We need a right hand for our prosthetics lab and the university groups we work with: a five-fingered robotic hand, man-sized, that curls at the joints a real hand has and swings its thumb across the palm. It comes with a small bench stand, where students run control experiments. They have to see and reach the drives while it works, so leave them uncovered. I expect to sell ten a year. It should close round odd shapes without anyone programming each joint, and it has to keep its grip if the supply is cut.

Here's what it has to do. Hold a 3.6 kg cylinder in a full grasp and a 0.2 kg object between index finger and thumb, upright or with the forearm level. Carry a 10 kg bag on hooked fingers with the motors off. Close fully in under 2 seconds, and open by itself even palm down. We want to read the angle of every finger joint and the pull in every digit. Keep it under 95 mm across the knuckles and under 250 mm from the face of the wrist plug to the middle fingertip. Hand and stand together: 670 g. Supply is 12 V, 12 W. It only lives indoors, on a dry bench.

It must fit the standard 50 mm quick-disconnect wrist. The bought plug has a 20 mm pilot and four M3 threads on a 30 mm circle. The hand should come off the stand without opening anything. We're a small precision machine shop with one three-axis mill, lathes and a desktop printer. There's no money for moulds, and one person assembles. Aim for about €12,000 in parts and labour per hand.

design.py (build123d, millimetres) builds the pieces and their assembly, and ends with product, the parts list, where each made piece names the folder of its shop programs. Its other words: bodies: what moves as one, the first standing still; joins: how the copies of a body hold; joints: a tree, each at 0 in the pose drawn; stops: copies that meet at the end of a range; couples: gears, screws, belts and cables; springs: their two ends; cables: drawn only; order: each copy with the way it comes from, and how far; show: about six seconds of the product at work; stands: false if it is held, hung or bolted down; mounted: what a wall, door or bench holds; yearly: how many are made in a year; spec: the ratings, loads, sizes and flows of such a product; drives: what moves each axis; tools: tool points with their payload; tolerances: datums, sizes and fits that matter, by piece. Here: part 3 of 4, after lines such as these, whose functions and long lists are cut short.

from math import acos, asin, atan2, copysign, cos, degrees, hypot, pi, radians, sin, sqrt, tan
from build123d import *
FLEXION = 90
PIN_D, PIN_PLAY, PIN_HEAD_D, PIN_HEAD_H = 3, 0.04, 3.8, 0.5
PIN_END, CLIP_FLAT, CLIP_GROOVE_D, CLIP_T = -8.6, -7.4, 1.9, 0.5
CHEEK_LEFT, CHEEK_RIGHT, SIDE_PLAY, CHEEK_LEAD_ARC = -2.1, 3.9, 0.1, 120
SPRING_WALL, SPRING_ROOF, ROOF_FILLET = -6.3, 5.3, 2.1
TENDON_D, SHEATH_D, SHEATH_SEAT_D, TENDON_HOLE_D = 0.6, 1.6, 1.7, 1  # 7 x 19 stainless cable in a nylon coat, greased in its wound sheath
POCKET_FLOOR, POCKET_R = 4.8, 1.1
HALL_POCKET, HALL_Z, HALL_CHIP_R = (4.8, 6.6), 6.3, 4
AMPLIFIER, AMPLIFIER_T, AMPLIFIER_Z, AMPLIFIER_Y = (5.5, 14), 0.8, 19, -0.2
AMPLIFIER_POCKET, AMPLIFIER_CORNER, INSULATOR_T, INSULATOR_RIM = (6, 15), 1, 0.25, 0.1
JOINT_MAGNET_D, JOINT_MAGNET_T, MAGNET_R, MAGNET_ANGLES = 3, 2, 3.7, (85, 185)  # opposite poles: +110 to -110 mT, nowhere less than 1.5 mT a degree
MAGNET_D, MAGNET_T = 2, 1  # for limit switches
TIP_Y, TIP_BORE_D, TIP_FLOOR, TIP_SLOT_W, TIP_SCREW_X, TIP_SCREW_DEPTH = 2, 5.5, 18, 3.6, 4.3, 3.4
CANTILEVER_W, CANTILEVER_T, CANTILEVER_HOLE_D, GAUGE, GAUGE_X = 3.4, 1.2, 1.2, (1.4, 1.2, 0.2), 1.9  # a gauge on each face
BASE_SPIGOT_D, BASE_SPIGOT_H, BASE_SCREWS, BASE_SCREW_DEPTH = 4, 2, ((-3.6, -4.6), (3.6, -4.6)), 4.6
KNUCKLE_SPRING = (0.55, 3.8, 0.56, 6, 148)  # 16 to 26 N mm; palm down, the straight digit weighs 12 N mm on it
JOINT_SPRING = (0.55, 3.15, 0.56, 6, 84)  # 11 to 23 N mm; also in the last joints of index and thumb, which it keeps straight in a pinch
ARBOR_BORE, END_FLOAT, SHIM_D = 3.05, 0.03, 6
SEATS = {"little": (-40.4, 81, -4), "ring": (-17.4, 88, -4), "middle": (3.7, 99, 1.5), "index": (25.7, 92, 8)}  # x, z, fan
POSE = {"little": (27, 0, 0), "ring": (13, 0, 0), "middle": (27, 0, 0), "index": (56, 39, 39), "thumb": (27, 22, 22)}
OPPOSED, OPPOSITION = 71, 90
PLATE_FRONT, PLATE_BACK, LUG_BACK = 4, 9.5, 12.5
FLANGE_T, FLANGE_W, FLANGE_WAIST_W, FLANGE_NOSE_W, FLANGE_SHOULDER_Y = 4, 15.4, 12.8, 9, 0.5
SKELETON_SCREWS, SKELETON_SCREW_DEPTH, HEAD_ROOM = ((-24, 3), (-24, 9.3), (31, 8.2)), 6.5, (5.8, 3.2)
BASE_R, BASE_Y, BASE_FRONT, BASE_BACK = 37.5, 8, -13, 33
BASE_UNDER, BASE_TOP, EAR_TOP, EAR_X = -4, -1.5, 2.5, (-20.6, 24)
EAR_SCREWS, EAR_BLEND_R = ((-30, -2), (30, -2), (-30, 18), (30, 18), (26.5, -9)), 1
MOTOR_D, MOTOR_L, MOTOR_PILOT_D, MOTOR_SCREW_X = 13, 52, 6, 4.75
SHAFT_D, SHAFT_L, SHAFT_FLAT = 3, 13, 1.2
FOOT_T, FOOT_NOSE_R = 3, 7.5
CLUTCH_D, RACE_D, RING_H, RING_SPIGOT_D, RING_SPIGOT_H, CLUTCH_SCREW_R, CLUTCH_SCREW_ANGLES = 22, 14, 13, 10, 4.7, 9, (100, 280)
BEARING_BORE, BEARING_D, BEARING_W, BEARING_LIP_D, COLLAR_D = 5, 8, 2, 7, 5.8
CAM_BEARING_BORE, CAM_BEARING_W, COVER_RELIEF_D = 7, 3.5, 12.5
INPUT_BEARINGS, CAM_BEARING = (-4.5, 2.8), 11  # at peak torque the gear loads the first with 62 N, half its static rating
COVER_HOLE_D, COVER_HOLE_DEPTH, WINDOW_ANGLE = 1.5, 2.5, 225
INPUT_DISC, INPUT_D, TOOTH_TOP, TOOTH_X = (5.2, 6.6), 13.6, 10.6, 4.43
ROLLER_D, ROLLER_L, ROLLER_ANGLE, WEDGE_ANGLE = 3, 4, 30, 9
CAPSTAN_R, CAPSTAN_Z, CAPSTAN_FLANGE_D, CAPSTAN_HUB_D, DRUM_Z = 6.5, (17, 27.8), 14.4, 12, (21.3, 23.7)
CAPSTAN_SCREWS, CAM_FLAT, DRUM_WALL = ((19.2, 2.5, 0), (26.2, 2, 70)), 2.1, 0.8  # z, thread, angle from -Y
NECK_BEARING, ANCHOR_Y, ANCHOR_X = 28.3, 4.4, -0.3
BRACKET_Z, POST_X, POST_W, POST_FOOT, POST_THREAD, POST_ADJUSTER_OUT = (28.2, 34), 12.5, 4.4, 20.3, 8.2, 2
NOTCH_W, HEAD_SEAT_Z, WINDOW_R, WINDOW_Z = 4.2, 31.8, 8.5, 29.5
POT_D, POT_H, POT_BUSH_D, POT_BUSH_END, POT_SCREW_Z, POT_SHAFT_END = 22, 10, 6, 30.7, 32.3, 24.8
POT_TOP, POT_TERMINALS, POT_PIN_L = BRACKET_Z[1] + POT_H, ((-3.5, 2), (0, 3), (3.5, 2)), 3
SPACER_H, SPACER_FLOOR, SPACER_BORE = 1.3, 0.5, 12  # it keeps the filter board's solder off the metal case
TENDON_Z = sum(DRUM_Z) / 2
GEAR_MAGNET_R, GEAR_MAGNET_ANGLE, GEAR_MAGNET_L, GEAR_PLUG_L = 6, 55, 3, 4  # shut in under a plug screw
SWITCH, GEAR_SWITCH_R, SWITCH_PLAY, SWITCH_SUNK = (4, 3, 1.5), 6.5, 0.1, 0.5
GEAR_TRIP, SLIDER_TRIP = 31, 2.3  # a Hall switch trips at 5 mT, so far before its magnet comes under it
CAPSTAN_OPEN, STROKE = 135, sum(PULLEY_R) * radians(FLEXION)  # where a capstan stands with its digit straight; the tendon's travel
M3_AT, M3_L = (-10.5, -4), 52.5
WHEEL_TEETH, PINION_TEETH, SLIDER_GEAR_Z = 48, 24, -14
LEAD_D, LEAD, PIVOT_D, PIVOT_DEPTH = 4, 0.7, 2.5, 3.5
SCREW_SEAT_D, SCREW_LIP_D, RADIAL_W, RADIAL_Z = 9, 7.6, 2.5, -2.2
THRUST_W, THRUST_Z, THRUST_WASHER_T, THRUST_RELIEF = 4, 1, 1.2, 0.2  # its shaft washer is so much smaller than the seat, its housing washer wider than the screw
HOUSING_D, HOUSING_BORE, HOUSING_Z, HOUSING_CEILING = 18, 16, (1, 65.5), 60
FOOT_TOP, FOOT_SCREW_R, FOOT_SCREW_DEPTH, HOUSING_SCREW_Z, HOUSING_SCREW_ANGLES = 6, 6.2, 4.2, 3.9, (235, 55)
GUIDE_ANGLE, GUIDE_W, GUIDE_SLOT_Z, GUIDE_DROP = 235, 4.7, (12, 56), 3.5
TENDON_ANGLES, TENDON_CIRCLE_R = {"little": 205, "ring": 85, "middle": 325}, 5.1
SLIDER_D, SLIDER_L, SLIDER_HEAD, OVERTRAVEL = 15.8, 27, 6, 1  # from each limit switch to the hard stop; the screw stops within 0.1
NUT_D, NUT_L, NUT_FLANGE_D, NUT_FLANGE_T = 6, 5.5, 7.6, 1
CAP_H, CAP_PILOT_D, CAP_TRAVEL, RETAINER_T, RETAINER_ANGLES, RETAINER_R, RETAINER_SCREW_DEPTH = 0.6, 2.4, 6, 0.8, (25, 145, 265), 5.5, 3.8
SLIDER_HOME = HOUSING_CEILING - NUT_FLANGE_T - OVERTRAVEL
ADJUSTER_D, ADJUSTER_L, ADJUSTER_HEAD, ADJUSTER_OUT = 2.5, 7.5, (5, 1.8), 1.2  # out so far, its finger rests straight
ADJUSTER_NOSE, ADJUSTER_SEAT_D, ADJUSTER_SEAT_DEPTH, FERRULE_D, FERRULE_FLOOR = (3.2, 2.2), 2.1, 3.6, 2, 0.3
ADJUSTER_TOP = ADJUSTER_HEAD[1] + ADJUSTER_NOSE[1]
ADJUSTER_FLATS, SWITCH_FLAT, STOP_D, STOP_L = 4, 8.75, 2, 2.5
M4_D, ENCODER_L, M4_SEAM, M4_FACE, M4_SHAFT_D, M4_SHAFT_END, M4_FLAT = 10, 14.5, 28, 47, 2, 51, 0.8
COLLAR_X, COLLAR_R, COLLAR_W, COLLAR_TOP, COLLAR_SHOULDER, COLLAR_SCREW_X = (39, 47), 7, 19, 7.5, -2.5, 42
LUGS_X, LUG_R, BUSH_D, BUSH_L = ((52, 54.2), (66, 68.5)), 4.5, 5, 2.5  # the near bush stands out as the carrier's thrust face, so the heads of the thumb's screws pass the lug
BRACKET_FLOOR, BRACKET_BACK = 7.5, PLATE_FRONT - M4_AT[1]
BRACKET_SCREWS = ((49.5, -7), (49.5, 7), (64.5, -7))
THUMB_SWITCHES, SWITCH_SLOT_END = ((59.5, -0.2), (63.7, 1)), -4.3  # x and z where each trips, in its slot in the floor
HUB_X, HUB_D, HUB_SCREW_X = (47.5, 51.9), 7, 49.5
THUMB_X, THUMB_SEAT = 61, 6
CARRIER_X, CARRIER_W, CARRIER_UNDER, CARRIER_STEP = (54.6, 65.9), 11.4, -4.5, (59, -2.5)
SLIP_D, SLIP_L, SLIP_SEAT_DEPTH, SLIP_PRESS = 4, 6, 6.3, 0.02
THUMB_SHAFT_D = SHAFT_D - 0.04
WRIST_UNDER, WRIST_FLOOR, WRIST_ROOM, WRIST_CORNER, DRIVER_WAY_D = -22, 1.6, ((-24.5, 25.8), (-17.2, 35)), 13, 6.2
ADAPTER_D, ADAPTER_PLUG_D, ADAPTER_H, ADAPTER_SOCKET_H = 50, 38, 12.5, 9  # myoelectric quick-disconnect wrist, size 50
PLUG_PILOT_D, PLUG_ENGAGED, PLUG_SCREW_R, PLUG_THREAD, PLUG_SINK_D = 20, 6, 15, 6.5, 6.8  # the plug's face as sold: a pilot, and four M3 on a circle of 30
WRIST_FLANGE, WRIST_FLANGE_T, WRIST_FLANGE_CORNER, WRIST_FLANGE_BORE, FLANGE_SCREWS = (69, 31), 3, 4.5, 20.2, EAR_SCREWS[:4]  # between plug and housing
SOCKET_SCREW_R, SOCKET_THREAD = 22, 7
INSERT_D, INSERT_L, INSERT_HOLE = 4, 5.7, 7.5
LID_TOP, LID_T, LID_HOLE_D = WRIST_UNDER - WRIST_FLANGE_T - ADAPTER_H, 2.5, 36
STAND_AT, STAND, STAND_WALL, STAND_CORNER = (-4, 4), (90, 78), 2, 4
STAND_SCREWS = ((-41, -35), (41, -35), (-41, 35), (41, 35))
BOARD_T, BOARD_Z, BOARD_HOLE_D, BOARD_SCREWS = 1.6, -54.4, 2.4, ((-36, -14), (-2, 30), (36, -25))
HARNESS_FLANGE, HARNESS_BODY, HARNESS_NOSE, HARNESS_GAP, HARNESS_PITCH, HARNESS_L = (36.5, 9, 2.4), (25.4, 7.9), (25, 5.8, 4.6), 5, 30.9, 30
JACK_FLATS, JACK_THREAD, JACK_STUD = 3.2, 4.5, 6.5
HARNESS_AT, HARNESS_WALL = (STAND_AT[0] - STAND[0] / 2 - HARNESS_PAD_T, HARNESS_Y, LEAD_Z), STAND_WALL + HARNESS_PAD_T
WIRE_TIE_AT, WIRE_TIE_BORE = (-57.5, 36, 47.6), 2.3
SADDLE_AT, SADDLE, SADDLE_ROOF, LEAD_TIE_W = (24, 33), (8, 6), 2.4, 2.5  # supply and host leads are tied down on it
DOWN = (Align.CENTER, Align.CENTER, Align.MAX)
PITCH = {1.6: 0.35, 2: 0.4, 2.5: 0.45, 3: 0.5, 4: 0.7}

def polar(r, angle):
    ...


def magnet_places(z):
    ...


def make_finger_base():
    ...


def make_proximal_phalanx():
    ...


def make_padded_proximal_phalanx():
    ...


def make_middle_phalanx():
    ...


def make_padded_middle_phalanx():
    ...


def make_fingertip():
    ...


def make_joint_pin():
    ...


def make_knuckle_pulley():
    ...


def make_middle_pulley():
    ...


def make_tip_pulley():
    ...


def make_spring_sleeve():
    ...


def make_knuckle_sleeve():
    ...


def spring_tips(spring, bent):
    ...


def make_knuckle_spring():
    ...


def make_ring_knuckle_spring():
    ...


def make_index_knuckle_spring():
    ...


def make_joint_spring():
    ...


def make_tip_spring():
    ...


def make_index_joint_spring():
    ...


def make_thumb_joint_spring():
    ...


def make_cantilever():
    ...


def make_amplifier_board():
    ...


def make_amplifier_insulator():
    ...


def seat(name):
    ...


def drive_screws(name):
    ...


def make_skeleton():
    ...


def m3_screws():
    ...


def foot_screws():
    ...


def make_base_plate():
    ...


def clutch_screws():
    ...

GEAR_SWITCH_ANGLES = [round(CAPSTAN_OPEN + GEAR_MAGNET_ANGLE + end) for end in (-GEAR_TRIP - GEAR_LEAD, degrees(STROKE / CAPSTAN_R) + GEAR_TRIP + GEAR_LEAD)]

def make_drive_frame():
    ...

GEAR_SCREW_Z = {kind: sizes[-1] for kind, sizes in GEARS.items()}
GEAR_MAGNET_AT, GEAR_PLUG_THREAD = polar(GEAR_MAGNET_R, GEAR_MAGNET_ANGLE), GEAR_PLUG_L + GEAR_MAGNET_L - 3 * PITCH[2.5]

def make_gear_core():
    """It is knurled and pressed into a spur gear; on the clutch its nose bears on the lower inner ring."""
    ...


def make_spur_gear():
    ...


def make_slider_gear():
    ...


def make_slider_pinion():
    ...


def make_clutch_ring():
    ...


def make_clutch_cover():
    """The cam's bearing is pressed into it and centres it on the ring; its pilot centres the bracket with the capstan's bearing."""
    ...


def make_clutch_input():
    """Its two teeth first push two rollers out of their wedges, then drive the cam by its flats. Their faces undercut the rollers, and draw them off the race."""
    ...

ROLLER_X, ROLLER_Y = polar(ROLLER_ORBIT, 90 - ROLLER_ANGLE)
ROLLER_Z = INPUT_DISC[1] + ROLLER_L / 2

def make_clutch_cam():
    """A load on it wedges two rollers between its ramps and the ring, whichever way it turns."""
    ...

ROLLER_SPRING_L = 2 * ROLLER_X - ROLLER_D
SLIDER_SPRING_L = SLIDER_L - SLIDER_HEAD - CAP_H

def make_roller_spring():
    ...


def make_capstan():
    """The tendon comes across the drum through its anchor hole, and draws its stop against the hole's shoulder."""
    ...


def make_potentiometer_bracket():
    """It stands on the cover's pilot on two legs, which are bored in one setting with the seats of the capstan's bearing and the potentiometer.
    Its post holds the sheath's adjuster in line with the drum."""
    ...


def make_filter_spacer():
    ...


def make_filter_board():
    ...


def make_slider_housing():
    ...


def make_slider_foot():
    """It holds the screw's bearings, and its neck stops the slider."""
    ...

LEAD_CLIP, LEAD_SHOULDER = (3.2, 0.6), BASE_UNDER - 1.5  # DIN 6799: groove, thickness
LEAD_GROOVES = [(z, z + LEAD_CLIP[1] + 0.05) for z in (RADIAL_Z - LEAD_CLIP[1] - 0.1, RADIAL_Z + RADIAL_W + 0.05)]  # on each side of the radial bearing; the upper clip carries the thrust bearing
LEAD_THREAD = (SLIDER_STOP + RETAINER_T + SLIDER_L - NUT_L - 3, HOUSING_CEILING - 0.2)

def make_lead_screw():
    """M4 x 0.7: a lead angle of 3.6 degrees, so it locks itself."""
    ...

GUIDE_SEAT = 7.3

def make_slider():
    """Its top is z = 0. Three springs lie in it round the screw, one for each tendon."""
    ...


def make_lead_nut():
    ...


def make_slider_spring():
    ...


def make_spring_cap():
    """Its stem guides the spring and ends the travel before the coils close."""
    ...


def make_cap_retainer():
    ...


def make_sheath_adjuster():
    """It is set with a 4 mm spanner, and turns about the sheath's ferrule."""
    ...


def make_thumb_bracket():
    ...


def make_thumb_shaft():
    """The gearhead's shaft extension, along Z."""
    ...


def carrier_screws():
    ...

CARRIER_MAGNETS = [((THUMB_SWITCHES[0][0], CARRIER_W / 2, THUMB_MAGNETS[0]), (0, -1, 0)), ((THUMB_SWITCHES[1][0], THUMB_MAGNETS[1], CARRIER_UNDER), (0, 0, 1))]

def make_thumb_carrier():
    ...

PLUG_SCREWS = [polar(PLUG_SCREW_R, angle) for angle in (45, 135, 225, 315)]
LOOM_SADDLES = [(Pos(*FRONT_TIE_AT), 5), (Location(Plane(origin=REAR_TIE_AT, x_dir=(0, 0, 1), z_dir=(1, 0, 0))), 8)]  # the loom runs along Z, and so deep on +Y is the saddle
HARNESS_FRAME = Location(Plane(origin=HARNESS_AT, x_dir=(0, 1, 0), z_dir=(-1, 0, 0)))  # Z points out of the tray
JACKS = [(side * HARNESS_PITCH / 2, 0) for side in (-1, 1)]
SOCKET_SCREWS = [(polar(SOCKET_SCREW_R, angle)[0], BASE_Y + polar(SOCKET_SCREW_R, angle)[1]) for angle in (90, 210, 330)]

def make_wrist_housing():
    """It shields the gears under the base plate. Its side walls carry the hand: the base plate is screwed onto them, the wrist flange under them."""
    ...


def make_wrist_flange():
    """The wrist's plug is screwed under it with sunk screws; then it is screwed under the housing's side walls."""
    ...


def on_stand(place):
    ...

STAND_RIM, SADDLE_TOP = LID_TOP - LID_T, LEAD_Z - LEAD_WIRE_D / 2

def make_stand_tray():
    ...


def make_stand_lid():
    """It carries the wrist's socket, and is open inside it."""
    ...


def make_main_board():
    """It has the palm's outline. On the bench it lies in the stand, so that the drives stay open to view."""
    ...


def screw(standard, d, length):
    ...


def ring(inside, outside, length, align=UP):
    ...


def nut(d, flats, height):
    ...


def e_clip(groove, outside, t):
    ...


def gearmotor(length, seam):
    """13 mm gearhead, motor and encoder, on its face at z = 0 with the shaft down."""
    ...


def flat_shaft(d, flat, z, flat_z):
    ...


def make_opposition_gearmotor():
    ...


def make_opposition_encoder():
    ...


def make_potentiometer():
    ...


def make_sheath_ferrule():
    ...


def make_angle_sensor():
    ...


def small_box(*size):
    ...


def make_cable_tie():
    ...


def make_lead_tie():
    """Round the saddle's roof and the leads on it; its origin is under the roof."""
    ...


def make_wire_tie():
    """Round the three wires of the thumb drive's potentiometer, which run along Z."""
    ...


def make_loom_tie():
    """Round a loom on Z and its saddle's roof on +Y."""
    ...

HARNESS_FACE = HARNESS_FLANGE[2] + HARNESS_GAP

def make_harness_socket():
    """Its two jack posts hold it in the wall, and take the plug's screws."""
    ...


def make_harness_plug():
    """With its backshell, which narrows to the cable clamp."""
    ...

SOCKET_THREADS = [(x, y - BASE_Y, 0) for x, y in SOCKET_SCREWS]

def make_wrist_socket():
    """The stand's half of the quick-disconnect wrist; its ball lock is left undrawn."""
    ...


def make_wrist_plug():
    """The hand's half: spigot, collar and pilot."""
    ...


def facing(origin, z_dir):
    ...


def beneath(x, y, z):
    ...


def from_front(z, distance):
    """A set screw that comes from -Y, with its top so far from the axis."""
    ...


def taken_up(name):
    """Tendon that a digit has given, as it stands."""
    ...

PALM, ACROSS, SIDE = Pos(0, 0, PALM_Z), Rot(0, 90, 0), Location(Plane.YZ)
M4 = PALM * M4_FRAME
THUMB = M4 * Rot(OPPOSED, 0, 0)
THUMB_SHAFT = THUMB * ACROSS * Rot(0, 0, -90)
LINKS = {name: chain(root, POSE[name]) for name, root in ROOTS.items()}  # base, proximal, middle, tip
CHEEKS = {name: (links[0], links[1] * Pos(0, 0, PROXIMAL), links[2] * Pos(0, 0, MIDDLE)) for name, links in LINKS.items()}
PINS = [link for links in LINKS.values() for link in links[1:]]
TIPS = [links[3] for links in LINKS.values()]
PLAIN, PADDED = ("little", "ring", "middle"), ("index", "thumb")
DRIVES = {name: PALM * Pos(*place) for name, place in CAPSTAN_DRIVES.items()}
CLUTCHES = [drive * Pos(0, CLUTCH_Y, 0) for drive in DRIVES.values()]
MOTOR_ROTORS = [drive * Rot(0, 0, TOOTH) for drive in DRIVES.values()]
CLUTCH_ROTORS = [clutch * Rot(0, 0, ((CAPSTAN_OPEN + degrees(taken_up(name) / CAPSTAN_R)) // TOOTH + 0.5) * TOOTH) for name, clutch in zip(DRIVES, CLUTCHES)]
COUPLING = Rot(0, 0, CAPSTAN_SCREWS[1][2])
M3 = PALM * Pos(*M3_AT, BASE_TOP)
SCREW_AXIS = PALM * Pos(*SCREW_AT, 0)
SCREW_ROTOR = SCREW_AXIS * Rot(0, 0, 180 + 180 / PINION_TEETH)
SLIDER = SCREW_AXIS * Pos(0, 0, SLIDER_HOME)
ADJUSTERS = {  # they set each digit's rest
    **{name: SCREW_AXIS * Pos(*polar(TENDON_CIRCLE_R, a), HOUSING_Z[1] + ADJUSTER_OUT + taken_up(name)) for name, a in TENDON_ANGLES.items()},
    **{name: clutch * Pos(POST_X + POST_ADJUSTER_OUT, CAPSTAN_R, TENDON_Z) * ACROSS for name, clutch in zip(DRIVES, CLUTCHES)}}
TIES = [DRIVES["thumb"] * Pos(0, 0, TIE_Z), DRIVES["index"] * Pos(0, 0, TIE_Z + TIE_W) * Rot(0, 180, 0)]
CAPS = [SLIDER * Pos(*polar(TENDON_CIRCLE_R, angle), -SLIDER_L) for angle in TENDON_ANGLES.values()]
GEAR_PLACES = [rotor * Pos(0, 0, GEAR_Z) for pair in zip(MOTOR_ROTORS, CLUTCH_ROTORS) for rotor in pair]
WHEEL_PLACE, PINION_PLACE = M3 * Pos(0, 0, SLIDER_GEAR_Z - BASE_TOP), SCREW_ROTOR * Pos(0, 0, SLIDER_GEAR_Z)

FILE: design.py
BOARD, WRIST, HARNESS = PALM * Pos(*STAND_AT, BOARD_Z), PALM * Pos(0, BASE_Y, 0), PALM * HARNESS_FRAME
SWITCHES = [  # at both ends of each drive's travel. Those of slider and thumb are slid until they trip, on the finished drive, and bonded there
    *[clutch * Rot(0, 0, angle - 90) * beneath(0, GEAR_SWITCH_R, SWITCH_SUNK - FOOT_T) for clutch in CLUTCHES for angle in GEAR_SWITCH_ANGLES],
    *[SCREW_AXIS * Rot(0, 0, GUIDE_ANGLE + 180) * Pos(SWITCH_FLAT, 0, SLIDER_HOME - GUIDE_DROP - end) * ACROSS for end in (-SLIDER_TRIP, STROKE + SLIDER_TRIP)],
    *[M4 * Pos(x, BRACKET_FLOOR + SWITCH[2], z) * Rot(90, 0, 90) for x, z in THUMB_SWITCHES]]

if __name__ == "__main__":
    base, fingertip, pin, cantilever, amplifier, sensor = make_finger_base(), make_fingertip(), make_joint_pin(), make_cantilever(), make_amplifier_board(), make_angle_sensor()
    proximal, middle, padded_proximal, padded_middle = make_proximal_phalanx(), make_middle_phalanx(), make_padded_proximal_phalanx(), make_padded_middle_phalanx()
    pulleys = make_knuckle_pulley(), make_middle_pulley(), make_tip_pulley()
    knuckle_spring, joint_spring, tip_spring, index_spring, thumb_spring = make_knuckle_spring(), make_joint_spring(), make_tip_spring(), make_index_joint_spring(), make_thumb_joint_spring()
    frame, spur, clutch_ring, cover, clutch_input, cam = make_drive_frame(), make_spur_gear(), make_clutch_ring(), make_clutch_cover(), make_clutch_input(), make_clutch_cam()

    roller_spring, capstan, bracket, potentiometer, tie = make_roller_spring(), make_capstan(), make_potentiometer_bracket(), make_potentiometer(), make_cable_tie()
    slider_spring, cap, adjuster, filter_board = make_slider_spring(), make_spring_cap(), make_sheath_adjuster(), make_filter_board()
    insulator, spacer, gear_core = make_amplifier_insulator(), make_filter_spacer(), make_gear_core()
    clip, magnet, stop, gauge, switch = e_clip(CLIP_GROOVE_D, 4.5, CLIP_T), ring(0, MAGNET_D, MAGNET_T), ring(TENDON_D, STOP_D, STOP_L), small_box(*GAUGE), small_box(*SWITCH)
    motor, motor_shaft = gearmotor(MOTOR_L, 28.4), flat_shaft(SHAFT_D, SHAFT_FLAT, (-SHAFT_L, 6), (-SHAFT_L, -3))
    pot_shaft = flat_shaft(SHAFT_D, SHAFT_FLAT, (POT_SHAFT_END, BRACKET_Z[1] + 4), (POT_SHAFT_END, CAPSTAN_Z[1]))
    outer_ring, inner_ring, roller = ring(6.7, BEARING_D, BEARING_W), ring(BEARING_BORE, 6.3, BEARING_W), ring(0, ROLLER_D, ROLLER_L)
    cam_outer_ring, cam_inner_ring, shim, ferrule = ring(12.2, RACE_D, CAM_BEARING_W), ring(CAM_BEARING_BORE, 8.8, CAM_BEARING_W), ring(PIN_D, SHIM_D, SIDE_PLAY), make_sheath_ferrule()
    bush, insert, screw_clip = ring(SHAFT_D, BUSH_D + 0.02, BUSH_L), ring(3, INSERT_D, INSERT_L, DOWN), e_clip(LEAD_CLIP[0], 7, LEAD_CLIP[1])
    spring_sleeve, knuckle_sleeve = make_spring_sleeve(), make_knuckle_sleeve()
    joint_magnet, gear_magnet = ring(0, JOINT_MAGNET_D, JOINT_MAGNET_T), ring(0, MAGNET_D, GEAR_MAGNET_L)
    m16x4, m16x6, m2x6, m2x12, m2x35, m3x8 = (screw("ISO4762", *size) for size in ((1.6, 4), (1.6, 6), (2, 6), (2, 12), (2, 35), (3, 8)))
    set2x3, set2x4, set25x4, set25x6 = (screw("ISO4026", *size) for size in ((2, 3), (2, 4), (2.5, 4), (2.5, 6)))
    sunk2x8, sunk3x8, m2_nut, loom_tie = screw("ISO10642", 2, 8), screw("ISO10642", 3, 8), nut(2, 4, 1.6), make_loom_tie()
    pan2x4, pan3x8, pan3x12, tapping = (screw("ISO7045", *size) for size in ((2, 4), (3, 8), (3, 12), (2.2, 6.5)))
    assembly = Compound(children=[
        PALM * make_skeleton(),  # Skeleton-1
        PALM * make_base_plate(),  # Base plate-1
        *[PALM * beneath(*p, BASE_UNDER + HEAD_ROOM[1]) * m3x8 for p in SKELETON_SCREWS],  # Skeleton screw
        # ---- digits, from the little finger to the thumb
        *[links[0] * base for links in LINKS.values()],  # Finger base
        *[PALM * seat(name) * beneath(*p, -FLANGE_T) * sunk2x8 for name in SEATS for p in BASE_SCREWS],  # Finger base screw
        *[LINKS[name][1] * proximal for name in PLAIN],  # Proximal phalanx
        *[LINKS[name][1] * padded_proximal for name in PADDED],  # Padded proximal phalanx
        *[LINKS[name][2] * middle for name in PLAIN],  # Middle phalanx
        *[LINKS[name][2] * padded_middle for name in PADDED],  # Padded middle phalanx
        *[tip * fingertip for tip in TIPS],  # Fingertip
        *[link * ACROSS * pin for link in PINS],  # Joint pin
        *[link * Pos(CLIP_FLAT - 0.05 - CLIP_T, 0, 0) * ACROSS * Rot(0, 0, 90) * clip for link in PINS],  # Pin clip
        *[links[1] * ACROSS * pulleys[0] for links in LINKS.values()],  # Knuckle pulley
        *[links[2] * ACROSS * pulleys[1] for links in LINKS.values()],  # Middle pulley
        *[links[3] * ACROSS * pulleys[2] for links in LINKS.values()],  # Tip pulley
        *[CHEEKS[name][0] * knuckle_spring for name in ("little", "middle", "thumb")],  # Knuckle spring
        CHEEKS["ring"][0] * make_ring_knuckle_spring(),  # Ring knuckle spring-1
        CHEEKS["index"][0] * make_index_knuckle_spring(),  # Index knuckle spring-1
        *[CHEEKS[name][1] * joint_spring for name in PLAIN],  # Joint spring
        *[CHEEKS[name][2] * tip_spring for name in PLAIN],  # Tip spring
        *[cheeks * index_spring for cheeks in CHEEKS["index"][1:]],  # Index joint spring
        *[cheeks * thumb_spring for cheeks in CHEEKS["thumb"][1:]],  # Thumb joint spring
        *[links[1] * Pos(SPRING_WALL, 0, 0) * ACROSS * knuckle_sleeve for links in LINKS.values()],  # Knuckle sleeve
        *[link * Pos(SPRING_WALL, 0, 0) * ACROSS * spring_sleeve for links in LINKS.values() for link in links[2:]],  # Spring sleeve
        *[link * Pos(CHEEK_RIGHT, 0, 0) * ACROSS * shim for link in PINS],  # Joint shim
        *[link * Pos(POCKET_FLOOR, 0, HALL_Z) * SIDE * sensor for link in PINS],  # Angle sensor
        *[cheeks * Pos(CHEEK_RIGHT - JOINT_MAGNET_T, *p) * ACROSS * joint_magnet for three in CHEEKS.values() for cheeks in three for p in magnet_places(0)],  # Joint magnet
        *[links[1] * Pos(POCKET_FLOOR, AMPLIFIER_Y, AMPLIFIER_Z) * SIDE * insulator for links in LINKS.values()],  # Amplifier insulator
        *[links[1] * Pos(POCKET_FLOOR + INSULATOR_T, AMPLIFIER_Y, AMPLIFIER_Z) * SIDE * amplifier for links in LINKS.values()],  # Amplifier board
        *[tip * Pos(0, TIP_Y, TIP_FLOOR) * cantilever for tip in TIPS],  # Tension cantilever
        *[tip * Pos(TIP_SCREW_X, TIP_Y, TIP_FLOOR + CANTILEVER_T) * m16x4 for tip in TIPS],  # Cantilever screw
        *[tip * Pos(GAUGE_X, TIP_Y, TIP_FLOOR + z) * gauge for tip in TIPS for z in (CANTILEVER_T, -GAUGE[2])],  # Strain gauge
        *[tip * Pos(0, TIP_Y, TIP_FLOOR + CANTILEVER_T) * stop for tip in TIPS],  # Tendon stop
        # ---- capstan drives: 1 is the thumb's (M1), 2 the index finger's (M2)
        *[drive * frame for drive in DRIVES.values()],  # Drive frame
        *[PALM * facing((x, LUG_BACK, z), (0, 1, 0)) * m2x6 for name in DRIVES for x, z in drive_screws(name)],  # Drive screw
        *[drive * motor for drive in DRIVES.values()],  # Capstan gearmotor
        *[rotor * motor_shaft for rotor in MOTOR_ROTORS],  # Capstan gearmotor shaft
        *[drive * beneath(side * MOTOR_SCREW_X, 0, -FOOT_T) * m16x6 for drive in DRIVES.values() for side in (-1, 1)],  # Motor screw
        *[place * spur for place in GEAR_PLACES],  # Spur gear
        *[place * gear_core for place in GEAR_PLACES],  # Gear core
        *[place * from_front(GEAR_SCREW_Z["spur"], SHAFT_FLAT + 6) * set25x6 for place in GEAR_PLACES],  # Gear set screw
        *[clutch * clutch_ring for clutch in CLUTCHES],  # Clutch ring
        *[clutch * cover for clutch in CLUTCHES],  # Clutch cover
        *[clutch * Pos(*p, HEAD_SEAT_Z) * m2x35 for clutch in CLUTCHES for p in clutch_screws()],  # Clutch screw
        *[clutch * Pos(0, 0, z) * outer_ring for clutch in CLUTCHES for z in INPUT_BEARINGS],  # Clutch bearing outer ring
        *[rotor * Pos(0, 0, z) * inner_ring for rotor in CLUTCH_ROTORS for z in INPUT_BEARINGS],  # Clutch bearing inner ring
        *[clutch * Pos(0, 0, CAM_BEARING) * cam_outer_ring for clutch in CLUTCHES],  # Cam bearing outer ring
        *[rotor * Pos(0, 0, CAM_BEARING) * cam_inner_ring for rotor in CLUTCH_ROTORS],  # Cam bearing inner ring
        *[rotor * clutch_input for rotor in CLUTCH_ROTORS],  # Clutch input shaft
        *[rotor * cam for rotor in CLUTCH_ROTORS],  # Clutch cam
        *[rotor * Pos(a * ROLLER_X, b * ROLLER_Y, INPUT_DISC[1]) * roller for rotor in CLUTCH_ROTORS for b in (-1, 1) for a in (-1, 1)],  # Clutch roller
        *[rotor * Pos(-ROLLER_SPRING_L / 2, b * ROLLER_Y, ROLLER_Z) * ACROSS * roller_spring for rotor in CLUTCH_ROTORS for b in (-1, 1)],  # Roller spring
        *[rotor * capstan for rotor in CLUTCH_ROTORS],  # Capstan
        *[rotor * from_front(CAPSTAN_SCREWS[0][0], CAM_FLAT + 4) * set25x4 for rotor in CLUTCH_ROTORS],  # Capstan set screw
        *[rotor * COUPLING * from_front(CAPSTAN_SCREWS[1][0], SHAFT_FLAT + 4) * set2x4 for rotor in CLUTCH_ROTORS],  # Coupling set screw
        *[rotor * Pos(ANCHOR_X - STOP_L, ANCHOR_Y, TENDON_Z) * ACROSS * stop for rotor in CLUTCH_ROTORS],  # Tendon stop
        *[clutch * Pos(0, 0, NECK_BEARING) * outer_ring for clutch in CLUTCHES],  # Capstan bearing outer ring
        *[rotor * Pos(0, 0, NECK_BEARING) * inner_ring for rotor in CLUTCH_ROTORS],  # Capstan bearing inner ring
        *[clutch * bracket for clutch in CLUTCHES],  # Potentiometer bracket
        *[clutch * potentiometer for clutch in CLUTCHES],  # Potentiometer
        *[clutch * Pos(0, 0, POT_TOP) * spacer for clutch in CLUTCHES],  # Filter spacer
        *[clutch * Pos(0, 0, POT_TOP + SPACER_H) * filter_board for clutch in CLUTCHES],  # Filter board
        *[rotor * COUPLING * pot_shaft for rotor in CLUTCH_ROTORS],  # Potentiometer shaft
        *[clutch * Rot(0, 0, WINDOW_ANGLE + 90) * from_front(POT_SCREW_Z, POT_BUSH_D / 2 - 0.02 + 4) * set2x4 for clutch in CLUTCHES],  # Potentiometer set screw
        *[place * tie for place in TIES],  # Cable tie
        PALM * Pos(*WIRE_TIE_AT) * ACROSS * make_wire_tie(),  # Wire tie-1
        *[place * Pos(*GEAR_MAGNET_AT, GEAR_PLUG_L) * gear_magnet for place in GEAR_PLACES[1::2]],  # Gear magnet
        *[place * beneath(*GEAR_MAGNET_AT, 0) * set25x4 for place in GEAR_PLACES[1::2]],  # Magnet plug screw
        *[place * switch for place in SWITCHES],  # Limit switch
        # ---- slider drive (M3)
        M3 * gearmotor(M3_L, 18.8),  # Slider gearmotor-1
        M3 * motor_shaft,  # Slider gearmotor shaft-1
        *[PALM * beneath(*p, BASE_UNDER) * m16x6 for p in m3_screws()],  # Motor screw
        WHEEL_PLACE * make_slider_gear(),  # Slider gear-1
        WHEEL_PLACE * from_front(GEAR_SCREW_Z["wheel"], SHAFT_FLAT + 6) * set25x6,  # Gear set screw-5
        PINION_PLACE * make_slider_pinion(),  # Slider pinion-1
        PINION_PLACE * from_front(GEAR_SCREW_Z["pinion"], SHAFT_FLAT + 4) * set2x4,  # Pinion set screw-1
        SCREW_ROTOR * make_lead_screw(),  # Lead screw-1
        SCREW_AXIS * Pos(0, 0, RADIAL_Z) * ring(6, SCREW_SEAT_D, RADIAL_W),  # Screw bearing outer ring-1
        SCREW_ROTOR * Pos(0, 0, RADIAL_Z) * ring(LEAD_D, 5.6, RADIAL_W),  # Screw bearing inner ring-1
        SCREW_ROTOR * Pos(0, 0, THRUST_Z) * ring(LEAD_D, SCREW_SEAT_D - THRUST_RELIEF, THRUST_W - THRUST_WASHER_T),  # Thrust bearing shaft washer-1
        SCREW_AXIS * Pos(0, 0, THRUST_Z + THRUST_W) * ring(LEAD_D + THRUST_RELIEF, SCREW_SEAT_D, THRUST_WASHER_T, DOWN),  # Thrust bearing housing washer-1
        *[SCREW_ROTOR * Pos(0, 0, low + 0.025) * screw_clip for low, _ in LEAD_GROOVES],  # Screw clip
        SCREW_AXIS * make_slider_foot(),  # Slider foot-1
        *[SCREW_AXIS * beneath(*p, BASE_UNDER) * m16x6 for p in foot_screws()],  # Slider foot screw
        SCREW_AXIS * make_slider_housing(),  # Slider housing-1
        *[SCREW_AXIS * Rot(0, 0, a) * Pos(r, 0, HOUSING_SCREW_Z) * ACROSS * pan2x4 for a, r in zip(HOUSING_SCREW_ANGLES, (HOUSING_D / 2, SWITCH_FLAT))],  # Housing screw
        *[place * adjuster for place in ADJUSTERS.values()],  # Sheath adjuster
        *[place * Pos(0, 0, ADJUSTER_TOP - ADJUSTER_SEAT_DEPTH) * ferrule for place in ADJUSTERS.values()],  # Sheath ferrule
        SLIDER * make_slider(),  # Slider-1
        SLIDER * make_lead_nut(),  # Lead nut-1
        SLIDER * Rot(0, 0, GUIDE_ANGLE) * Pos(GUIDE_SEAT, 0, -GUIDE_DROP) * ACROSS * screw("ISO4762", 2.5, 4),  # Guide screw-1
        SLIDER * Rot(0, 0, GUIDE_ANGLE + 180) * Pos(GUIDE_SEAT - MAGNET_T, 0, -GUIDE_DROP) * ACROSS * magnet,  # Limit magnet-1
        *[place * Pos(0, 0, CAP_H) * slider_spring for place in CAPS],  # Slider spring
        *[place * cap for place in CAPS],  # Spring cap
        *[place * Pos(0, 0, -STOP_L) * stop for place in CAPS],  # Tendon stop
        SLIDER * Pos(0, 0, -SLIDER_L - RETAINER_T) * make_cap_retainer(),  # Cap retainer-1
        *[SLIDER * beneath(*polar(RETAINER_R, a), -SLIDER_L - RETAINER_T) * m16x4 for a in RETAINER_ANGLES],  # Retainer screw
        # ---- opposition drive (M4)
        M4 * make_thumb_bracket(),  # Thumb bracket-1
        *[M4 * facing((u, BRACKET_FLOOR, v), (0, -1, 0)) * m2x6 for u, v in BRACKET_SCREWS],  # Thumb bracket screw
        *[M4 * Pos(near, 0, 0) * ACROSS * bush for near, _ in LUGS_X],  # Thumb bush
        M4 * ACROSS * make_opposition_gearmotor(),  # Opposition gearmotor-1
        M4 * ACROSS * make_opposition_encoder(),  # Opposition encoder-1
        THUMB_SHAFT * flat_shaft(M4_SHAFT_D, M4_FLAT, (M4_FACE - 5, M4_SHAFT_END), (HUB_X[0], M4_SHAFT_END)),  # Opposition gearmotor shaft-1
        M4 * Pos(COLLAR_SCREW_X, 0, M4_D / 2 - 0.01 + 6) * screw("ISO7045", 2, 6),  # Collar screw-1
        THUMB_SHAFT * make_thumb_shaft(),  # Thumb shaft-1
        THUMB_SHAFT * from_front(HUB_SCREW_X, M4_FLAT + 3) * set2x3,  # Hub set screw-1
        THUMB * make_thumb_carrier(),  # Thumb carrier-1
        *[THUMB * facing(at, along) * joint_magnet for at, along in CARRIER_MAGNETS],  # Thumb magnet
        THUMB * Pos(CARRIER_X[1] - SLIP_SEAT_DEPTH, 0, 0) * ACROSS * ring(THUMB_SHAFT_D - SLIP_PRESS, SLIP_D + SLIP_PRESS, SLIP_L),  # Tolerance ring-1
        *[THUMB * beneath(*p, CARRIER_STEP[1]) * m2x12 for p in carrier_screws()],  # Thumb base screw
        # ---- wrist and stand
        PALM * make_wrist_housing(),  # Wrist housing-1
        *[PALM * Pos(*p, BASE_UNDER) * insert for p in EAR_SCREWS],  # Threaded insert
        *[PALM * Pos(*p, EAR_TOP) * pan3x12 for p in EAR_SCREWS],  # Base plate screw
        *[PALM * beneath(*p, WRIST_UNDER) * insert for p in FLANGE_SCREWS],  # Threaded insert
        *[PALM * place * loom_tie for place, _ in LOOM_SADDLES],  # Loom tie
        WRIST * Pos(0, 0, WRIST_UNDER - WRIST_FLANGE_T) * make_wrist_flange(),  # Wrist flange-1
        *[PALM * beneath(*p, WRIST_UNDER - WRIST_FLANGE_T) * pan3x8 for p in FLANGE_SCREWS],  # Flange screw
        WRIST * Pos(0, 0, LID_TOP) * make_wrist_plug(),  # Wrist plug-1
        *[WRIST * Pos(*p, WRIST_UNDER) * sunk3x8 for p in PLUG_SCREWS],  # Plug screw
        WRIST * Pos(0, 0, LID_TOP) * make_wrist_socket(),  # Wrist socket-1
        *[PALM * beneath(*p, STAND_RIM) * pan3x8 for p in SOCKET_SCREWS],  # Socket screw
        PALM * Pos(0, 0, STAND_RIM) * make_stand_lid(),  # Stand lid-1
        PALM * make_stand_tray(),  # Stand tray-1
        *[PALM * Pos(*on_stand(p), STAND_RIM) * insert for p in STAND_SCREWS],  # Threaded insert
        *[PALM * Pos(*on_stand(p), LID_TOP) * pan3x8 for p in STAND_SCREWS],  # Lid screw
        PALM * Pos(*SADDLE_AT, SADDLE_TOP - SADDLE_ROOF) * make_lead_tie(),  # Lead tie-1
        HARNESS * make_harness_socket(),  # Harness socket-1
        *[HARNESS * beneath(*p, -HARNESS_WALL) * m2_nut for p in JACKS],  # Jack nut
        HARNESS * make_harness_plug(),  # Harness plug-1
        *[HARNESS * Pos(*p, HARNESS_FACE + HARNESS_FLANGE[2]) * m2x6 for p in JACKS],  # Jack screw
        BOARD * make_main_board(),  # Main board-1
        *[BOARD * Pos(*p, BOARD_T) * tapping for p in BOARD_SCREWS],  # Board screw
    ])


# ================================================================ the product
def copies(name, *numbers):
    return [f"{name}-{k}" for k in numbers]


def span(name, first, count):
    return copies(name, *range(first, first + count))


def spot(place, *point):
    return [round(v, 3) for v in (place * Pos(*point)).position]


def heading(place, *way):
    return [round(v, 5) for v in (place * Pos(*way)).position - place.position]


def put(names, place, way, travel):
    return {"put": [names] if isinstance(names, str) else list(names), "from": heading(place, *way), "travel": travel}


def first(*names):
    return {"put": list(names)}


def made(folder, material, finish, **more):
    return {"folder": folder, "material": material, "finish": finish, **more}


def thread(d, start, end, male=False):
    return {"male": male, "d": d, "pitch": PITCH[d], "from": list(start), "to": list(end)}


X, Y, Z, BACK_X, FRONT, BELOW = (1, 0, 0), (0, 1, 0), (0, 0, 1), (-1, 0, 0), (0, -1, 0), (0, 0, -1)
ALLOY, STAINLESS, WIRE = "aluminium 7075-T6", "stainless steel 303", "spring steel"
JOINT_NAMES, LINK_NAMES = ("MCP", "PIP", "DIP"), ("proximal", "middle phalanx", "tip")
PULLEY_NAMES = ("Knuckle pulley", "Middle pulley", "Tip pulley")
RETURN_SPRINGS = {"little": ["Knuckle spring-1", "Joint spring-1", "Tip spring-1"], "ring": ["Ring knuckle spring-1", "Joint spring-2", "Tip spring-2"],
                  "middle": ["Knuckle spring-2", "Joint spring-3", "Tip spring-3"], "index": ["Index knuckle spring-1", *span("Index joint spring", 1, 2)],
                  "thumb": ["Knuckle spring-3", *span("Thumb joint spring", 1, 2)]}
POT_NAME = "conductive plastic potentiometer 22 mm, 10 k over 200 degrees, without end stops"
WRIST_NAME = "myoelectric quick-disconnect wrist adapter, 50 mm"
M1_NAME = "Faulhaber 1319 planetary gear motor 13 mm with encoder, 12 V 0.3 A, 491:1, 0.3 N m, 22 rpm"
M3_NAME = "Faulhaber 1331 planetary gear motor 13 mm with 100-line encoder, 12 V 0.6 A, 16:1, 0.03 N m, 620 rpm"
M4_NAME = "Faulhaber 1016 planetary gear motor 10 mm, 12 V 0.1 A, 1024:1, 0.1 N m, 15 rpm"
MOTOR_THREADS = [thread(1.6, (side * MOTOR_SCREW_X, 0, 0), (side * MOTOR_SCREW_X, 0, 4.2)) for side in (-1, 1)]
# The set screws, the collar screw and all screws of the drives and digits go in with low-strength thread lock, in the slider's acetal gears
# with a grade for plastics. The sheath adjusters get a grade that stays soft, and holds again after each setting.
SCREWS = {"ISO4762 M3x8": ["Skeleton screw"], "ISO10642 M2x8": ["Finger base screw"], "ISO4762 M2x12": ["Thumb base screw"], "ISO4762 M2x35": ["Clutch screw"],
          "ISO4762 M2x6": ["Drive screw", "Thumb bracket screw", "Jack screw"], "ISO4762 M1.6x4": ["Cantilever screw", "Retainer screw"], "ISO4762 M1.6x6": ["Motor screw", "Slider foot screw"],
          "ISO4762 M2.5x4": ["Guide screw"], "ISO7045 M2x4": ["Housing screw"], "ISO7045 M2x6": ["Collar screw"],
          "ISO7045 M3x12": ["Base plate screw"], "ISO10642 M3x8": ["Plug screw"], "ISO4032 M2": ["Jack nut"], "ISO7045 M3x8": ["Flange screw", "Socket screw", "Lid screw"],
          "TAPPING 2.2x6.5": ["Board screw"], "INSERT M3x5.7": ["Threaded insert"], "ISO4026 M2.5x6": ["Gear set screw"], "ISO4026 M2x3": ["Hub set screw"],
          "ISO4026 M2.5x4": ["Capstan set screw", "Magnet plug screw"], "ISO4026 M2x4": ["Coupling set screw", "Pinion set screw", "Potentiometer set screw"],
          "DIN6799 1.9": ["Pin clip"], "DIN6799 3.2": ["Screw clip"], "MAGNET 3x2": ["Joint magnet", "Thumb magnet"], "MAGNET 2x3": ["Gear magnet"], "MAGNET 2x1": ["Limit magnet"]}
pieces = {
    **{name: made(name.lower().replace(" ", "_"), ALLOY, "aluminium") for name in (
        "Skeleton", "Base plate", "Finger base", "Proximal phalanx", "Padded proximal phalanx", "Middle phalanx", "Padded middle phalanx", "Fingertip",
        "Drive frame", "Clutch cover", "Capstan", "Gear core", "Slider foot", "Thumb bracket", "Thumb carrier")},
    "Potentiometer bracket": made("potentiometer_bracket", ALLOY, "aluminium", threads=[thread(ADJUSTER_D, (POST_X, CAPSTAN_R, TENDON_Z), (POST_X - POST_THREAD, CAPSTAN_R, TENDON_Z))]),
    "Slider housing": made("slider_housing", ALLOY, "aluminium", threads=[thread(2.5, (*polar(TENDON_CIRCLE_R, a), HOUSING_Z[1]), (*polar(TENDON_CIRCLE_R, a), HOUSING_CEILING)) for a in TENDON_ANGLES.values()]),
    "Sheath adjuster": made("sheath_adjuster", STAINLESS, "stainless steel", threads=[thread(2.5, (0, 0, -1), (0, 0, -ADJUSTER_L), True)]),
    "Lead screw": made("lead_screw", "alloy steel 42CrMo4", "steel", threads=[thread(4, (0, 0, LEAD_THREAD[0]), (0, 0, LEAD_THREAD[1]), True)]),
    "Lead nut": made("lead_nut", "phosphor bronze", "bronze", threads=[thread(4, (0, 0, -NUT_L), (0, 0, NUT_FLANGE_T))]),
    "Slider": made("slider", "aluminium 6061-T6", "#4a4030 anodised aluminium"),
    "Joint pin": made("joint_pin", "stainless steel 420", "stainless steel"),
    "Thumb shaft": made("thumb_shaft", "alloy steel 42CrMo4", "steel"),
    **{name: made(name.lower().replace(" ", "_"), ALLOY, "#302c28 anodised aluminium") for name in PULLEY_NAMES},
    **{name: made(name.lower().replace(" ", "_"), WIRE, "steel") for name in (
        "Knuckle spring", "Ring knuckle spring", "Index knuckle spring", "Joint spring", "Tip spring", "Index joint spring", "Thumb joint spring", "Roller spring", "Slider spring")},

    **{name: made(name.lower().replace(" ", "_"), "acetal (POM)", "white plastic") for name in ("Spur gear", "Slider gear", "Slider pinion", "Spring sleeve", "Filter spacer")},
    "Amplifier insulator": made("amplifier_insulator", "PET", "white plastic"),
    **{name: made(name.lower().replace(" ", "_"), "tool steel O1", "steel") for name in ("Clutch ring", "Clutch cam")},
    "Clutch input shaft": made("clutch_input", "alloy steel 42CrMo4", "steel"),
    "Tension cantilever": made("cantilever", "stainless spring steel 301", "stainless steel"),
    "Spring cap": made("spring_cap", "brass C360", "brass"),
    "Cap retainer": made("cap_retainer", "stainless steel 304", "stainless steel"),
    **{name: made(name.lower().replace(" ", "_"), "PETG", "#d8c020 plastic") for name in ("Wrist housing", "Stand tray")},
    **{name: made(name.lower().replace(" ", "_"), "aluminium 6061-T6", "aluminium") for name in ("Stand lid", "Wrist flange")},
    **{name: made(name.lower().replace(" ", "_"), "FR4", "green") for name in ("Main board", "Amplifier board", "Filter board")},
    "Knuckle sleeve": made("knuckle_sleeve", "acetal (POM)", "white plastic"),
    **{name: {"bought": size} for size, names in SCREWS.items() for name in names},
    "Capstan gearmotor": {"bought": M1_NAME, "finish": "black plastic", "grams": 19, "threads": MOTOR_THREADS},
    "Capstan gearmotor shaft": {"bought": M1_NAME, "finish": "steel", "grams": 1},
    "Slider gearmotor": {"bought": M3_NAME, "finish": "black plastic", "grams": 24, "threads": MOTOR_THREADS},
    "Slider gearmotor shaft": {"bought": M3_NAME, "finish": "steel", "grams": 1},
    "Opposition gearmotor": {"bought": M4_NAME, "finish": "stainless steel", "grams": 17},
    "Opposition gearmotor shaft": {"bought": M4_NAME, "finish": "steel", "grams": 0.3},
    "Opposition encoder": {"bought": "Faulhaber 30B magnetic encoder, 10 lines, 5 V", "finish": "grey plastic", "grams": 2},
    "Potentiometer": {"bought": POT_NAME, "finish": "aluminium", "grams": 10},
    "Potentiometer shaft": {"bought": POT_NAME, "finish": "steel", "grams": 1},
    **{f"{name} bearing {part} ring": {"bought": "ball bearing MR85 5x8x2", "finish": "steel", "material": "bearing steel 100Cr6", "grams": grams}
       for name in ("Clutch", "Capstan") for part, grams in (("outer", 0.2), ("inner", 0.1))},
    **{f"Cam bearing {part} ring": {"bought": "open ball bearing 687 7x14x3.5", "finish": "steel", "material": "bearing steel 100Cr6", "grams": grams} for part, grams in (("outer", 1.3), ("inner", 0.7))},
    **{f"Screw bearing {part} ring": {"bought": "open ball bearing 618/4 4x9x2.5", "finish": "steel", "material": "bearing steel 100Cr6", "grams": grams} for part, grams in (("outer", 0.45), ("inner", 0.2))},
    **{f"Thrust bearing {part} washer": {"bought": "thrust ball bearing F4-9M 4x9x4", "finish": "steel", "material": "bearing steel 100Cr6", "grams": grams}
       for part, grams in (("shaft", 0.75), ("housing", 0.45))},  # balls and cage go with the shaft washer
    "Joint shim": {"bought": "brass shim ring DIN 988 3 x 6 x 0.1", "finish": "brass", "material": "brass C260", "grams": 0.02},
    "Sheath ferrule": {"bought": "brass crimp ferrule 2 x 3.6 for 1.6 mm sheath", "finish": "brass", "material": "brass C260", "grams": 0.04},
    "Tolerance ring": {"bought": "tolerance ring 3 x 4 x 6, slips at 0.2 N m", "finish": "stainless steel", "material": "stainless spring steel 301", "grams": 0.1},
    "Clutch roller": {"bought": "hardened bearing roller 3 x 4", "finish": "steel", "material": "bearing steel 100Cr6", "grams": 0.2},  # picked to fit from graded sizes
    "Thumb bush": {"bought": "sintered bronze bush 3 x 5 x 2.5", "finish": "bronze", "material": "sintered bronze", "grams": 0.2},
    "Angle sensor": {"bought": "linear Hall angle sensor on its carrier, 5 V 4 mA", "finish": "#6b3a22 plastic", "grams": 0.05},
    "Limit switch": {"bought": "Hall limit switch, 5 mT, 5 V 3 mA", "finish": "black plastic", "grams": 0.1},
    "Strain gauge": {"bought": "silicon strain gauge, 500 ohm", "finish": "#b06a28 plastic"},
    "Tendon stop": {"bought": "crimp stop sleeve for 0.6 mm cable", "finish": "copper", "material": "copper", "grams": 0.06},
    "Harness socket": {"bought": "Micro-D socket, 51 ways of 3 A, prewired, with jack posts", "finish": "stainless steel", "grams": 6,
                       "threads": [thread(2, (*p, z), (*p, z - length), male) for p in JACKS for z, length, male in ((HARNESS_FACE, JACK_THREAD, False), (-2, JACK_STUD - 2, True))]},
    "Harness plug": {"bought": "Micro-D plug, 51 ways of 3 A, with backshell and cable clamp", "finish": "stainless steel", "grams": 11},
    "Cable tie": {"bought": "black nylon cable tie, 3.6 mm wide", "finish": "black plastic", "material": "PA6", "grams": 0.5},
    **{name: {"bought": "black nylon cable tie, 2.5 mm wide", "finish": "black plastic", "material": "PA6", "grams": 0.2} for name in ("Lead tie", "Wire tie", "Loom tie")},
    "Wrist plug": {"bought": WRIST_NAME, "finish": "aluminium", "grams": 27, "threads": [thread(3, (*p, ADAPTER_H), (*p, ADAPTER_H - PLUG_THREAD)) for p in PLUG_SCREWS]},
    "Wrist socket": {"bought": WRIST_NAME, "finish": "aluminium", "grams": 20, "threads": [thread(3, at, (*at[:2], SOCKET_THREAD)) for at in SOCKET_THREADS]},
}
bodies, joins, joints, stops, couples, springs, order = {"palm": ["Skeleton-1"]}, [], [], [], [], [], []


def hinge(name, on, moves, place, axis, **more):
    joints.append({"name": name, "type": "hinge", "on": on, "moves": moves, "at": spot(place), "axis": heading(place, *axis), **more})


def link_bodies(name):
    return ["thumb base" if name == "thumb" else "palm"] + [f"{name} {link}" for link in LINK_NAMES]


# ---- opposition
bodies["thumb base"] = ["Thumb carrier-1", "Thumb shaft-1", "Opposition gearmotor shaft-1", "Hub set screw-1", "Tolerance ring-1", *span("Thumb magnet", 1, 2), *span("Thumb base screw", 1, 2),
                        "Finger base-5", *span("Joint magnet", 25, 2), "Knuckle spring-3"]
hinge("thumb opposition", "palm", "thumb base", M4 * Pos(THUMB_X, 0, 0), X, range=[-OPPOSED, OPPOSITION - OPPOSED])
stops += [{"joint": "thumb opposition", "at": end - OPPOSED, "between": ["Thumb carrier-1", "Thumb bracket-1"]} for end in (0, OPPOSITION)]  # each switch trips just before its stop
joins += [["Opposition encoder-1", "Opposition gearmotor-1", "press"],  # the motor is sold with its encoder on it
          *[["Tolerance ring-1", piece, "press"] for piece in ("Thumb carrier-1", "Thumb shaft-1")], *[[magnet, "Thumb carrier-1", "glue"] for magnet in span("Thumb magnet", 1, 2)],
          *[[bush, "Thumb bracket-1", "press"] for bush in span("Thumb bush", 1, 2)], *[[switch, "Thumb bracket-1", "glue"] for switch in span("Limit switch", 7, 2)]]

# ---- digits
# A tendon goes in with its drive, one stop crimped on. It is threaded through sheath and digit last, and only then gets the fingertip's stop
# Pulley, sleeve, shim and spring are held on the cheeks by a slave pin as long as the fork is wide. The farther link takes the spring's leg under its roof,
# winds it up as it is turned into line, and the joint pin pushes the slave pin out
for k, (name, links) in enumerate(LINKS.items()):
    kind, number = ("Padded proximal phalanx", "Padded middle phalanx") if name in PADDED else ("Proximal phalanx", "Middle phalanx"), k % 3 + 1
    parts, on = [f"Finger base-{k + 1}", f"{kind[0]}-{number}", f"{kind[1]}-{number}", f"Fingertip-{k + 1}"], link_bodies(name)
    insulator_copy, amplifier_copy, cantilever_copy, screw_copy, stop_copy = (f"{piece}-{k + 1}" for piece in ("Amplifier insulator", "Amplifier board", "Tension cantilever", "Cantilever screw", "Tendon stop"))
    gauges = span("Strain gauge", 2 * k + 1, 2)
    steps = [first(parts[0])]
    for j, joint in enumerate(JOINT_NAMES):
        n, near, far, bent = 3 * k + j + 1, CHEEKS[name][j], links[j + 1], POSE[name][j]
        magnets, wheel, spring = span("Joint magnet", 2 * n - 1, 2), f"{PULLEY_NAMES[j]}-{k + 1}", RETURN_SPRINGS[name][j]
        sleeve_copy = f"Spring sleeve-{2 * k + j}" if j else f"Knuckle sleeve-{k + 1}"
        bodies[on[j + 1]] = [parts[j + 1], wheel, sleeve_copy, f"Joint shim-{n}", f"Joint pin-{n}", f"Pin clip-{n}", f"Angle sensor-{n}"]  # pulley, sleeve, shim and pin each turn freely
        if j:
            bodies[on[j]] += [*magnets, spring]
        hinge(f"{name} {joint}", on[j], on[j + 1], far, X, range=[-bent, FLEXION - bent])
        stops += [{"joint": f"{name} {joint}", "at": end - bent, "between": parts[j:j + 2][::-1]} for end in (0, FLEXION)]
        fixed_tip, free_tip = spring_tips(JOINT_SPRING if j else KNUCKLE_SPRING, bent)
        springs.append({"copy": spring, "from": [on[j], spot(near, *fixed_tip)], "to": [on[j + 1], spot(near, *free_tip)]})
        joins += [*[[m, parts[j], "glue"] for m in magnets], [f"Angle sensor-{n}", parts[j + 1], "glue"]]
        steps += [put(magnets, near, X, 6), put(wheel, near, Z, 16), put(spring, near, Z, 20), put(sleeve_copy, near, BACK_X, 6), put(f"Joint shim-{n}", near, X, 6),
                  put(parts[j + 1], far, Z, 20), put(f"Joint pin-{n}", far, X, 18), put(f"Pin clip-{n}", far, FRONT, 8), put(f"Angle sensor-{n}", far, X, 5)]
    bodies[on[1]] += [insulator_copy, amplifier_copy]
    bodies[on[3]] += [cantilever_copy, screw_copy, *gauges, stop_copy]
    joins += [[insulator_copy, parts[1], "glue"], [amplifier_copy, insulator_copy, "glue"], *[[gauge, cantilever_copy, "glue"] for gauge in gauges]]
    order.append({"group": f"{name} cantilever", "steps": [first(cantilever_copy), put(gauges[0], links[3], Z, 3), put(gauges[1], links[3], BELOW, 3)]})
    steps += [*[put(piece, links[1], X, 5) for piece in (insulator_copy, amplifier_copy)], *[put(piece, links[3], Z, 12) for piece in (f"@{name} cantilever", screw_copy, stop_copy)]]
    if name == "thumb":
        order.append({"group": "carrier", "steps": [first("Thumb carrier-1"), put("Thumb magnet-1", THUMB, Y, 4), put("Thumb magnet-2", THUMB, BELOW, 4), put("Tolerance ring-1", THUMB, X, 8)]})
        steps += [put("@carrier", THUMB, BELOW, 8), put(span("Thumb base screw", 1, 2), THUMB, BELOW, 16)]
    order.append({"group": name, "steps": steps})

# ---- capstan drives
for k, (name, drive) in enumerate(DRIVES.items()):
    one, two, four = (lambda piece: f"{piece}-{k + 1}"), *[lambda piece, n=n: span(piece, n * k + 1, n) for n in (2, 4)]
    gears, cores, set_screws = two("Spur gear"), two("Gear core"), two("Gear set screw")
    outers, inners = ([*two(f"Clutch bearing {part} ring"), one(f"Cam bearing {part} ring")] for part in ("outer", "inner"))
    rotor, stop_copy, bearing = CLUTCH_ROTORS[k], f"Tendon stop-{k + 6}", lambda n: [outers[n], inners[n]]
    bodies[f"{name} motor"] = [one("Capstan gearmotor shaft"), gears[0], cores[0], set_screws[0]]
    bodies[f"{name} capstan"] = [one("Capstan"), one("Clutch cam"), one("Clutch input shaft"), gears[1], cores[1], set_screws[1], *inners, *four("Clutch roller"), *two("Roller spring"),
                                 one("Capstan set screw"), one("Coupling set screw"), one("Capstan bearing inner ring"), one("Potentiometer shaft"), one("Gear magnet"), one("Magnet plug screw"), stop_copy]
    hinge(f"{name} capstan", "palm", f"{name} capstan", CLUTCHES[k] * Pos(0, 0, TENDON_Z), Z, range=[round(degrees((end - taken_up(name)) / CAPSTAN_R), 1) for end in (0, STROKE)])
    hinge(f"{name} motor", "palm", f"{name} motor", drive, Z)
    couples.append({"follows": f"{name} motor", "drive": f"{name} capstan", "ratio": -1, "between": gears})
    joins += [[one("Capstan bearing inner ring"), one("Capstan"), "press"], [one("Cable tie"), one("Potentiometer"), "tie"], [one("Filter board"), one("Potentiometer"), "solder"],
              *[[switch, one("Drive frame"), "glue"] for switch in two("Limit switch")], *[[core, gear_copy, "press"] for core, gear_copy in zip(cores, gears)],
              *[[inners[n], one("Clutch input shaft" if n < 2 else "Clutch cam"), "press"] for n in range(3)], [outers[2], one("Clutch cover"), "press"]]
    order += [
        {"group": f"{name} clutch cover", "steps": [first(one("Clutch cover")), put(bearing(2), drive, BELOW, 8)]},
        {"group": f"{name} cam", "steps": [first(one("Clutch cam")), put(two("Roller spring"), rotor, X, 8)]},
        {"group": f"{name} capstan", "steps": [first(one("Capstan")), put(stop_copy, rotor, BACK_X, 8), put([one("Capstan bearing outer ring"), one("Capstan bearing inner ring")], drive, Z, 4)]},
        {"group": f"{name} motor gear", "steps": [first(gears[0]), put(cores[0], drive, Z, 10)]},
        {"group": f"{name} clutch gear", "steps": [first(gears[1]), put(cores[1], drive, Z, 10), put(one("Gear magnet"), drive, BELOW, 8), put(one("Magnet plug screw"), drive, BELOW, 6)]},
        {"group": f"{name} drive", "steps": [
            first(one("Drive frame")), put(one("Clutch ring"), drive, Z, 58), put(bearing(1), drive, Z, 56), put(one("Clutch input shaft"), drive, Z, 66), put(bearing(0), drive, BELOW, 12),
            put(f"@{name} cam", drive, Z, 50), put(four("Clutch roller"), drive, Z, 50), put(f"@{name} clutch cover", drive, Z, 45),
            put(f"@{name} capstan", drive, Z, 40), put(one("Capstan set screw"), rotor, FRONT, 10), put(one("Potentiometer bracket"), drive, Z, 40), put(two("Clutch screw"), drive, Z, 60),
            put(f"Sheath adjuster-{k + 4}", drive, X, 8), put(f"Sheath ferrule-{k + 4}", drive, X, 5),
            put([one("Potentiometer"), one("Potentiometer shaft")], drive, Z, 35), put(one("Filter spacer"), drive, Z, 12), put(one("Filter board"), drive, Z, 12),
            put(one("Potentiometer set screw"), drive, (*polar(1, WINDOW_ANGLE), 0), 12), put(one("Coupling set screw"), rotor * COUPLING, FRONT, 12),
            put([one("Capstan gearmotor"), one("Capstan gearmotor shaft")], drive, Z, 68), put(two("Motor screw"), drive, BELOW, 16), put(two("Limit switch"), drive, BELOW, 12),
            put(f"@{name} clutch gear", drive, BELOW, 12), put(set_screws[1], rotor, FRONT, 12), put(f"@{name} motor gear", drive, BELOW, 12), put(set_screws[0], MOTOR_ROTORS[k], FRONT, 12)]}]

# ---- slider drive
bodies["slider"] = ["Slider-1", "Lead nut-1", "Guide screw-1", "Limit magnet-1", "Cap retainer-1", *span("Retainer screw", 1, 3), *span("Slider spring", 1, 3)]
bodies["lead screw"] = ["Lead screw-1", "Screw bearing inner ring-1", "Thrust bearing shaft washer-1", *span("Screw clip", 1, 2), "Slider pinion-1", "Pinion set screw-1"]
bodies["slider motor"] = ["Slider gearmotor shaft-1", "Slider gear-1", "Gear set screw-5"]
joints.append({"name": "slider", "type": "slide", "on": "palm", "moves": "slider", "at": spot(SLIDER), "axis": list(BELOW), "range": [0, round(STROKE, 2)]})  # from switch to switch; OVERTRAVEL further, nut and retainer meet housing and foot
hinge("lead screw", "palm", "lead screw", SCREW_AXIS, Z)
hinge("slider motor", "palm", "slider motor", M3, Z)
couples += [{"follows": "lead screw", "drive": "slider", "ratio": 360 / LEAD, "between": ["Lead screw-1", "Lead nut-1"]},
            {"follows": "slider motor", "drive": "lead screw", "ratio": -PINION_TEETH / WHEEL_TEETH, "between": ["Slider gear-1", "Slider pinion-1"]}]
for k, (name, place) in enumerate(zip(TENDON_ANGLES, CAPS), 1):  # a finger that is held back draws its cap up against the spring, and the others go on closing
    bodies[f"{name} cap"] = [f"Spring cap-{k}", f"Tendon stop-{k + 7}"]
    joints.append({"name": f"{name} cap", "type": "slide", "on": "slider", "moves": f"{name} cap", "at": spot(place), "axis": list(Z), "range": [0, CAP_TRAVEL]})
    stops += [{"joint": f"{name} cap", "at": end, "between": [f"Spring cap-{k}", other]} for end, other in ((0, "Cap retainer-1"), (CAP_TRAVEL, "Slider-1"))]
    springs.append({"copy": f"Slider spring-{k}", "from": [f"{name} cap", spot(place, 0, 0, CAP_H)], "to": ["slider", spot(place, 0, 0, CAP_H + SLIDER_SPRING_L)]})
joins += [["Lead nut-1", "Slider-1", "press"], ["Limit magnet-1", "Slider-1", "glue"], *[[switch, "Slider housing-1", "glue"] for switch in span("Limit switch", 5, 2)]]
guide, opposite = (*polar(1, GUIDE_ANGLE), 0), (*polar(-1, GUIDE_ANGLE), 0)
order += [
    {"group": "slider", "steps": [first("Slider-1"), put("Lead nut-1", PALM, Z, 8), put("Limit magnet-1", PALM, opposite, 4), put(span("Slider spring", 1, 3), PALM, BELOW, 24),
                                  put(span("Spring cap", 1, 3), PALM, BELOW, 17), put("Cap retainer-1", PALM, BELOW, 4), put(span("Retainer screw", 1, 3), PALM, BELOW, 8), put(span("Tendon stop", 8, 3), PALM, BELOW, 6)]},
    {"group": "slider unit", "steps": [
        first("Lead screw-1"), put(["Screw bearing outer ring-1", "Screw bearing inner ring-1"], PALM, BELOW, 18), put(span("Screw clip", 1, 2), SCREW_ROTOR, BACK_X, 8),
        put(["Thrust bearing shaft washer-1", "Thrust bearing housing washer-1"], PALM, Z, 66), put("Slider foot-1", PALM, Z, 70),
        put("@slider", PALM, Z, 45), put("Slider housing-1", PALM, Z, 66), put("Housing screw-1", PALM, guide, 8), put("Housing screw-2", PALM, opposite, 8), put("Guide screw-1", PALM, guide, 8),
        put(span("Sheath adjuster", 1, 3), PALM, Z, 8), put(span("Sheath ferrule", 1, 3), PALM, Z, 5), put(span("Limit switch", 5, 2), PALM, opposite, 4)]},
    {"group": "base", "steps": [
        first("Base plate-1"), put("@slider unit", PALM, Z, 20), put(span("Slider foot screw", 1, 2), PALM, BELOW, 14), put(["Slider gearmotor-1", "Slider gearmotor shaft-1"], PALM, Z, 20),
        put(span("Motor screw", 5, 2), PALM, BELOW, 14),
        put("Slider pinion-1", PALM, BELOW, 12), put("Pinion set screw-1", SCREW_ROTOR, FRONT, 12), put("Slider gear-1", PALM, BELOW, 12), put("Gear set screw-5", PALM, FRONT, 12)]},
    {"group": "thumb bracket", "steps": [first("Thumb bracket-1"), put("Thumb bush-1", M4, BACK_X, 18), put("Thumb bush-2", M4, X, 6)]},
